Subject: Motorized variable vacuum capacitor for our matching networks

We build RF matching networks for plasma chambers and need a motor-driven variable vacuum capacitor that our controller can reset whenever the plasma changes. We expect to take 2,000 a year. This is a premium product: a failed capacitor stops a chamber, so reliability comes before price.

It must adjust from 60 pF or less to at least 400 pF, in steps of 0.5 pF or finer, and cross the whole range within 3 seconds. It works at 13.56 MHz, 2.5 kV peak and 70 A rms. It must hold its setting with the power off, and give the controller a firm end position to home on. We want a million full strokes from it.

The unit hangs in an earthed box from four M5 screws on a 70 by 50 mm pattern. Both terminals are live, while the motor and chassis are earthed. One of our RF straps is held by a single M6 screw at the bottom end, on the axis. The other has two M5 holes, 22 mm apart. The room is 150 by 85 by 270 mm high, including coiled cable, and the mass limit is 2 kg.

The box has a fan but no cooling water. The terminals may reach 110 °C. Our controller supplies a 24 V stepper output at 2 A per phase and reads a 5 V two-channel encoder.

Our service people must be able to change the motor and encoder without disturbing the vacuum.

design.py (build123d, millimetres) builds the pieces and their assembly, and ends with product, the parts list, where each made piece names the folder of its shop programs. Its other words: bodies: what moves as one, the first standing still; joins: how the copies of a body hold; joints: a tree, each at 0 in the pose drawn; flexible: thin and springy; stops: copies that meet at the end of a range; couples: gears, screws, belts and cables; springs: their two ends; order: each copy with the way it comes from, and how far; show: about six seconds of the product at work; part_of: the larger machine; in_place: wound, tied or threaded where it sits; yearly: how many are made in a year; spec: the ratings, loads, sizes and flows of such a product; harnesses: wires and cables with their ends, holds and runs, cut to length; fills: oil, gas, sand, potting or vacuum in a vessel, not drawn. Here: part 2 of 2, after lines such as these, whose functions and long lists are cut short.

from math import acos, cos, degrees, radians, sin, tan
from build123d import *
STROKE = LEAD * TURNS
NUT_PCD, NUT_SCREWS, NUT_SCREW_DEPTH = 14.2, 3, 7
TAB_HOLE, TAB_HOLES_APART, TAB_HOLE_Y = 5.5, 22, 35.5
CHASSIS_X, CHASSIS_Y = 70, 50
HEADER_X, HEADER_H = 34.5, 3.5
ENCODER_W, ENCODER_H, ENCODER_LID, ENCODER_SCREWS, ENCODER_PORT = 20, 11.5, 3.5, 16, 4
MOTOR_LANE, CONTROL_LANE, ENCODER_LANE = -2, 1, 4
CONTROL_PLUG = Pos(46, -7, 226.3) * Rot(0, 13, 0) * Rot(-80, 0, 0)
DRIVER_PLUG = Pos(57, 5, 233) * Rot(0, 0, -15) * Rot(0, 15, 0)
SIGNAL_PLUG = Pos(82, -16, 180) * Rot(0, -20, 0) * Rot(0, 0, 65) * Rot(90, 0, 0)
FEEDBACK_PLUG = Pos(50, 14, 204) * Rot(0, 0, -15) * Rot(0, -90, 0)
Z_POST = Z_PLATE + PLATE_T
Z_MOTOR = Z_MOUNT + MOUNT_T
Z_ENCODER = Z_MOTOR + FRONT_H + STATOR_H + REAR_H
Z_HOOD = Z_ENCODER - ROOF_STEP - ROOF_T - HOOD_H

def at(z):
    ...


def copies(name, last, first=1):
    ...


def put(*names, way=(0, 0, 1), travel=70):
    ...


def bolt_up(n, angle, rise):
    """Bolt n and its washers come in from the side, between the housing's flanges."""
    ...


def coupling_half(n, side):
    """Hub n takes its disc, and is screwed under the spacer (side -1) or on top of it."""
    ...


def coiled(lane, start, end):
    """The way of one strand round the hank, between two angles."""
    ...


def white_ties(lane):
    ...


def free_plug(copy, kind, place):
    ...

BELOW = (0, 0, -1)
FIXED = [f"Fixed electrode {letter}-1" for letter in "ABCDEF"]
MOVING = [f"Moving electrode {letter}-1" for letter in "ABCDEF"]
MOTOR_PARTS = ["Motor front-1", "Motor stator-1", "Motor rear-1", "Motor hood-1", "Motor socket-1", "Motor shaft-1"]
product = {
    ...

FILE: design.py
    "order": [
        # Both ends are first brazed open, with silver-copper at 820 C; graphite rings space the cups. The filler is left out
        {"group": "fixed end", "steps": [  # upright; a sleeve holds the pin square
            put("Pin holder-1"), put("Base-1"), *[put(copy) for copy in FIXED], put("Centre pin-1"), put("Can-1")]},
        {"group": "moving end", "steps": [  # upside down; a mandrel in the end plate's bore carries the sliding tube, screwed to its three threads
            put("Upper cup-1"), *[put(copy, way=BELOW) for copy in (*copies("Thread bush", 4), "End plate-1", "Bellows-1", "Ceramic ring-1", "Sliding tube-1", "Support plate-1", *MOVING)]]},
        # The plunger still hangs on the mandrel, which a jig centres on the base within 0.03.
        {"group": "capacitor", "steps": [put("@fixed end"), put("@moving end")]},  # can and ring are sealed in vacuum with silver-copper-indium at 740 C, then silvered
        put("@capacitor"),
        # Guide bore, nut and lead screw take molybdenum disulphide grease for 150 C.
        put("Heat tube-1"), put("Drive nut-1"), put(*copies("Nut screw", NUT_SCREWS)), put("Bearing cap-1"),
        {"group": "spindle", "steps": [put("Lead screw-1"), put("Bearing inner ring-1", "Bearing outer ring-1"), put("Lock nut-1")]},
        put("@spindle"), put("Circlip-1"),
        {"group": "terminal", "steps": [put("Terminal plate-1"), put(*copies("Post", 4)), put(*copies("Post screw", 4), way=BELOW)]},
        put("@terminal"), put(*copies("Plate screw", 4)),
        put("Housing-1"), *[step for n, angle in enumerate((225, 135, 315, 45), 1) for step in bolt_up(n, angle, 15)],
        {"group": "coupling", "steps": [  # the spacer's screws are tightened with the hubs on two arbors in line
            put("Spacer-1"), put(*copies("Spacer insert", 2), way=BELOW), put(*copies("Spacer insert", 4, 3)), *coupling_half(1, -1), *coupling_half(2, 1)]},
        put("@coupling"),  # its clamp screws are tightened last, through the housing's windows
        put("Mounting plate-1"), *[step for n in range(6) for step in bolt_up(5 + n, 60 * n, -15)],
        put(*MOTOR_PARTS), put(*copies("Washer", 14, 11)), put(*copies("Lock washer", 14, 11)), put(*copies("Pan screw", 4)),
        put("Encoder-1", "Encoder rotor-1"), put(*copies("Encoder screw", 4)),
        put("Control plug-1", "Driver plug-1", "Signal plug-1", "Feedback plug-1"),  # they come crimped on the harness and hang by its wires
        {"put": copies("White tie", 6) + copies("Black tie", 2), "in_place": "tied"},
    ],
    "harnesses": [  # pins and nets
        {"name": "Motor",
         "ends": {"motor": {"on": "Motor socket-1", "by": "JST XA 5", "at": [HEADER_X, 0, Z_HOOD - HEADER_H], "out": BELOW, "row": [0, 1, 0]},
                  "driver": free_plug("Driver plug-1", "JST XA 5", DRIVER_PLUG)},
         "holds": white_ties(MOTOR_LANE),
         "runs": [{"via": ["driver", 230, *coiled(MOTOR_LANE, -20, 560), "t1", 86, *coiled(MOTOR_LANE, 560, 765), "t2", 20, "t3",
                           72, *coiled(MOTOR_LANE, 810, 900), [50, -5, 177.5], "motor"], "cover": "twisted", "dressed": True}],
         "wires": [[net, f"driver.{pin}", f"motor.{pin}", f"AWG24 {colour}", 2]
                   for net, pin, colour in (("A+", 1, "black"), ("A-", 2, "green"), ("B+", 4, "red"), ("B-", 5, "blue"))]},
        {"name": "Signals",
         "ends": {"encoder": {"on": "Encoder-1", "by": "PicoBlade 8", "at": [ENCODER_PORT, 0, Z_ENCODER + ENCODER_H], "out": [1, 0, 0], "row": [0, 1, 0]},
                  "control": free_plug("Control plug-1", "JST XA 12", CONTROL_PLUG),
                  "feedback": free_plug("Feedback plug-1", "JST PA 4", FEEDBACK_PLUG),
                  "signal": free_plug("Signal plug-1", "DF11 2x5", SIGNAL_PLUG)},
         "holds": white_ties(CONTROL_LANE),
         "runs": [{"via": ["control", 241, *coiled(CONTROL_LANE, -30, 625), "t4", 18, "t5", 26, *coiled(CONTROL_LANE, 680, 775), "t6",
                           38, *coiled(CONTROL_LANE, 775, 860), "signal"], "cover": "twisted", "dressed": True},
                  {"via": ["encoder", 216, [42, 1, 226], *coiled(ENCODER_LANE, -30, 500), "signal"], "cover": "twisted", "dressed": True},
                  {"via": ["feedback", 95, [54, 13, 218], [66, 9, 224], [79, 6, 219], [86, 4, 205], [86, 2, 188], "signal"], "cover": "twisted", "dressed": True}],
         "wires": [["GND", "signal.1", "encoder.1", "AWG26 black", 0.04], ["+5V", "signal.2", "encoder.2", "AWG26 red", 0.04],
                   ["ENC_A", "signal.3", "encoder.4", "AWG26 green", 0.01], ["ENC_B", "signal.4", "encoder.8", "AWG26 white", 0.01],
                   ["GND", "feedback.1", "signal.1", "AWG28 black", 0.04], ["+5V", "feedback.4", "signal.2", "AWG28 red", 0.04],
                   ["ENC_A", "feedback.2", "signal.3", "AWG28 green", 0.01], ["ENC_B", "feedback.3", "signal.4", "AWG28 white", 0.01],
                   ["CW+", "signal.7", "control.1", "AWG24 yellow", 0.02], ["CW-", "signal.8", "control.2", "AWG24 black", 0.02],
                   ["CCW+", "signal.9", "control.3", "AWG24 orange", 0.02], ["CCW-", "signal.10", "control.4", "AWG24 white", 0.02]]},
    ],
    "show": [{"move": {"drive": 1800}, "seconds": 1.5}, {"move": {"drive": -1800}, "seconds": 3}, {"move": {"drive": 0}, "seconds": 1.5}],
    "spec": {
        "size": [136, 74.5, 243.5], "grams": 1760,
        "volts": 24, "watts": 6, "rpm": 300,  # the motor's; the capacitor works at 3 kV peak and 80 A at 13.56 MHz
        "mates": [["Pin holder-1", "M6", [0, 0, 0], BELOW],  # fixed terminal
                  ["Mounting plate-1", "NEMA 23 mount", [0, 0, Z_MOTOR], [0, 0, 1]],
                  *[["Mounting plate-1", "M5", (place * at(Z_MOTOR)).position, [0, 0, 1]] for place in GridLocations(CHASSIS_X, CHASSIS_Y, 2, 2)],
                  ["Terminal plate-1", "RF strap lug", [0, -TAB_HOLE_Y, Z_POST], [0, 0, 1]]],  # moving terminal: two M5 bolts, to no standard pattern
        "vacuum": ["Base-1", "Pin holder-1", "Can-1", "Ceramic ring-1", "Upper cup-1", "End plate-1", "Bellows-1", "Support plate-1", "Sliding tube-1", "Lead screw-1",
                   "Centre pin-1", *FIXED, *MOVING],
        "mbar": 1e-6, "range_c": [0, 125],
        "work": [{"drive": "drive", "by": "motor", "out": "lift", "travel": STROKE, "newtons": 300, "rated": 600}],  # the rating; air and bellows ask 125 to 210 N
        "loads": [{"joint": "lift", "newtons": 300}, {"joint": "drive", "newton_metres": 0.6}],
    },
}
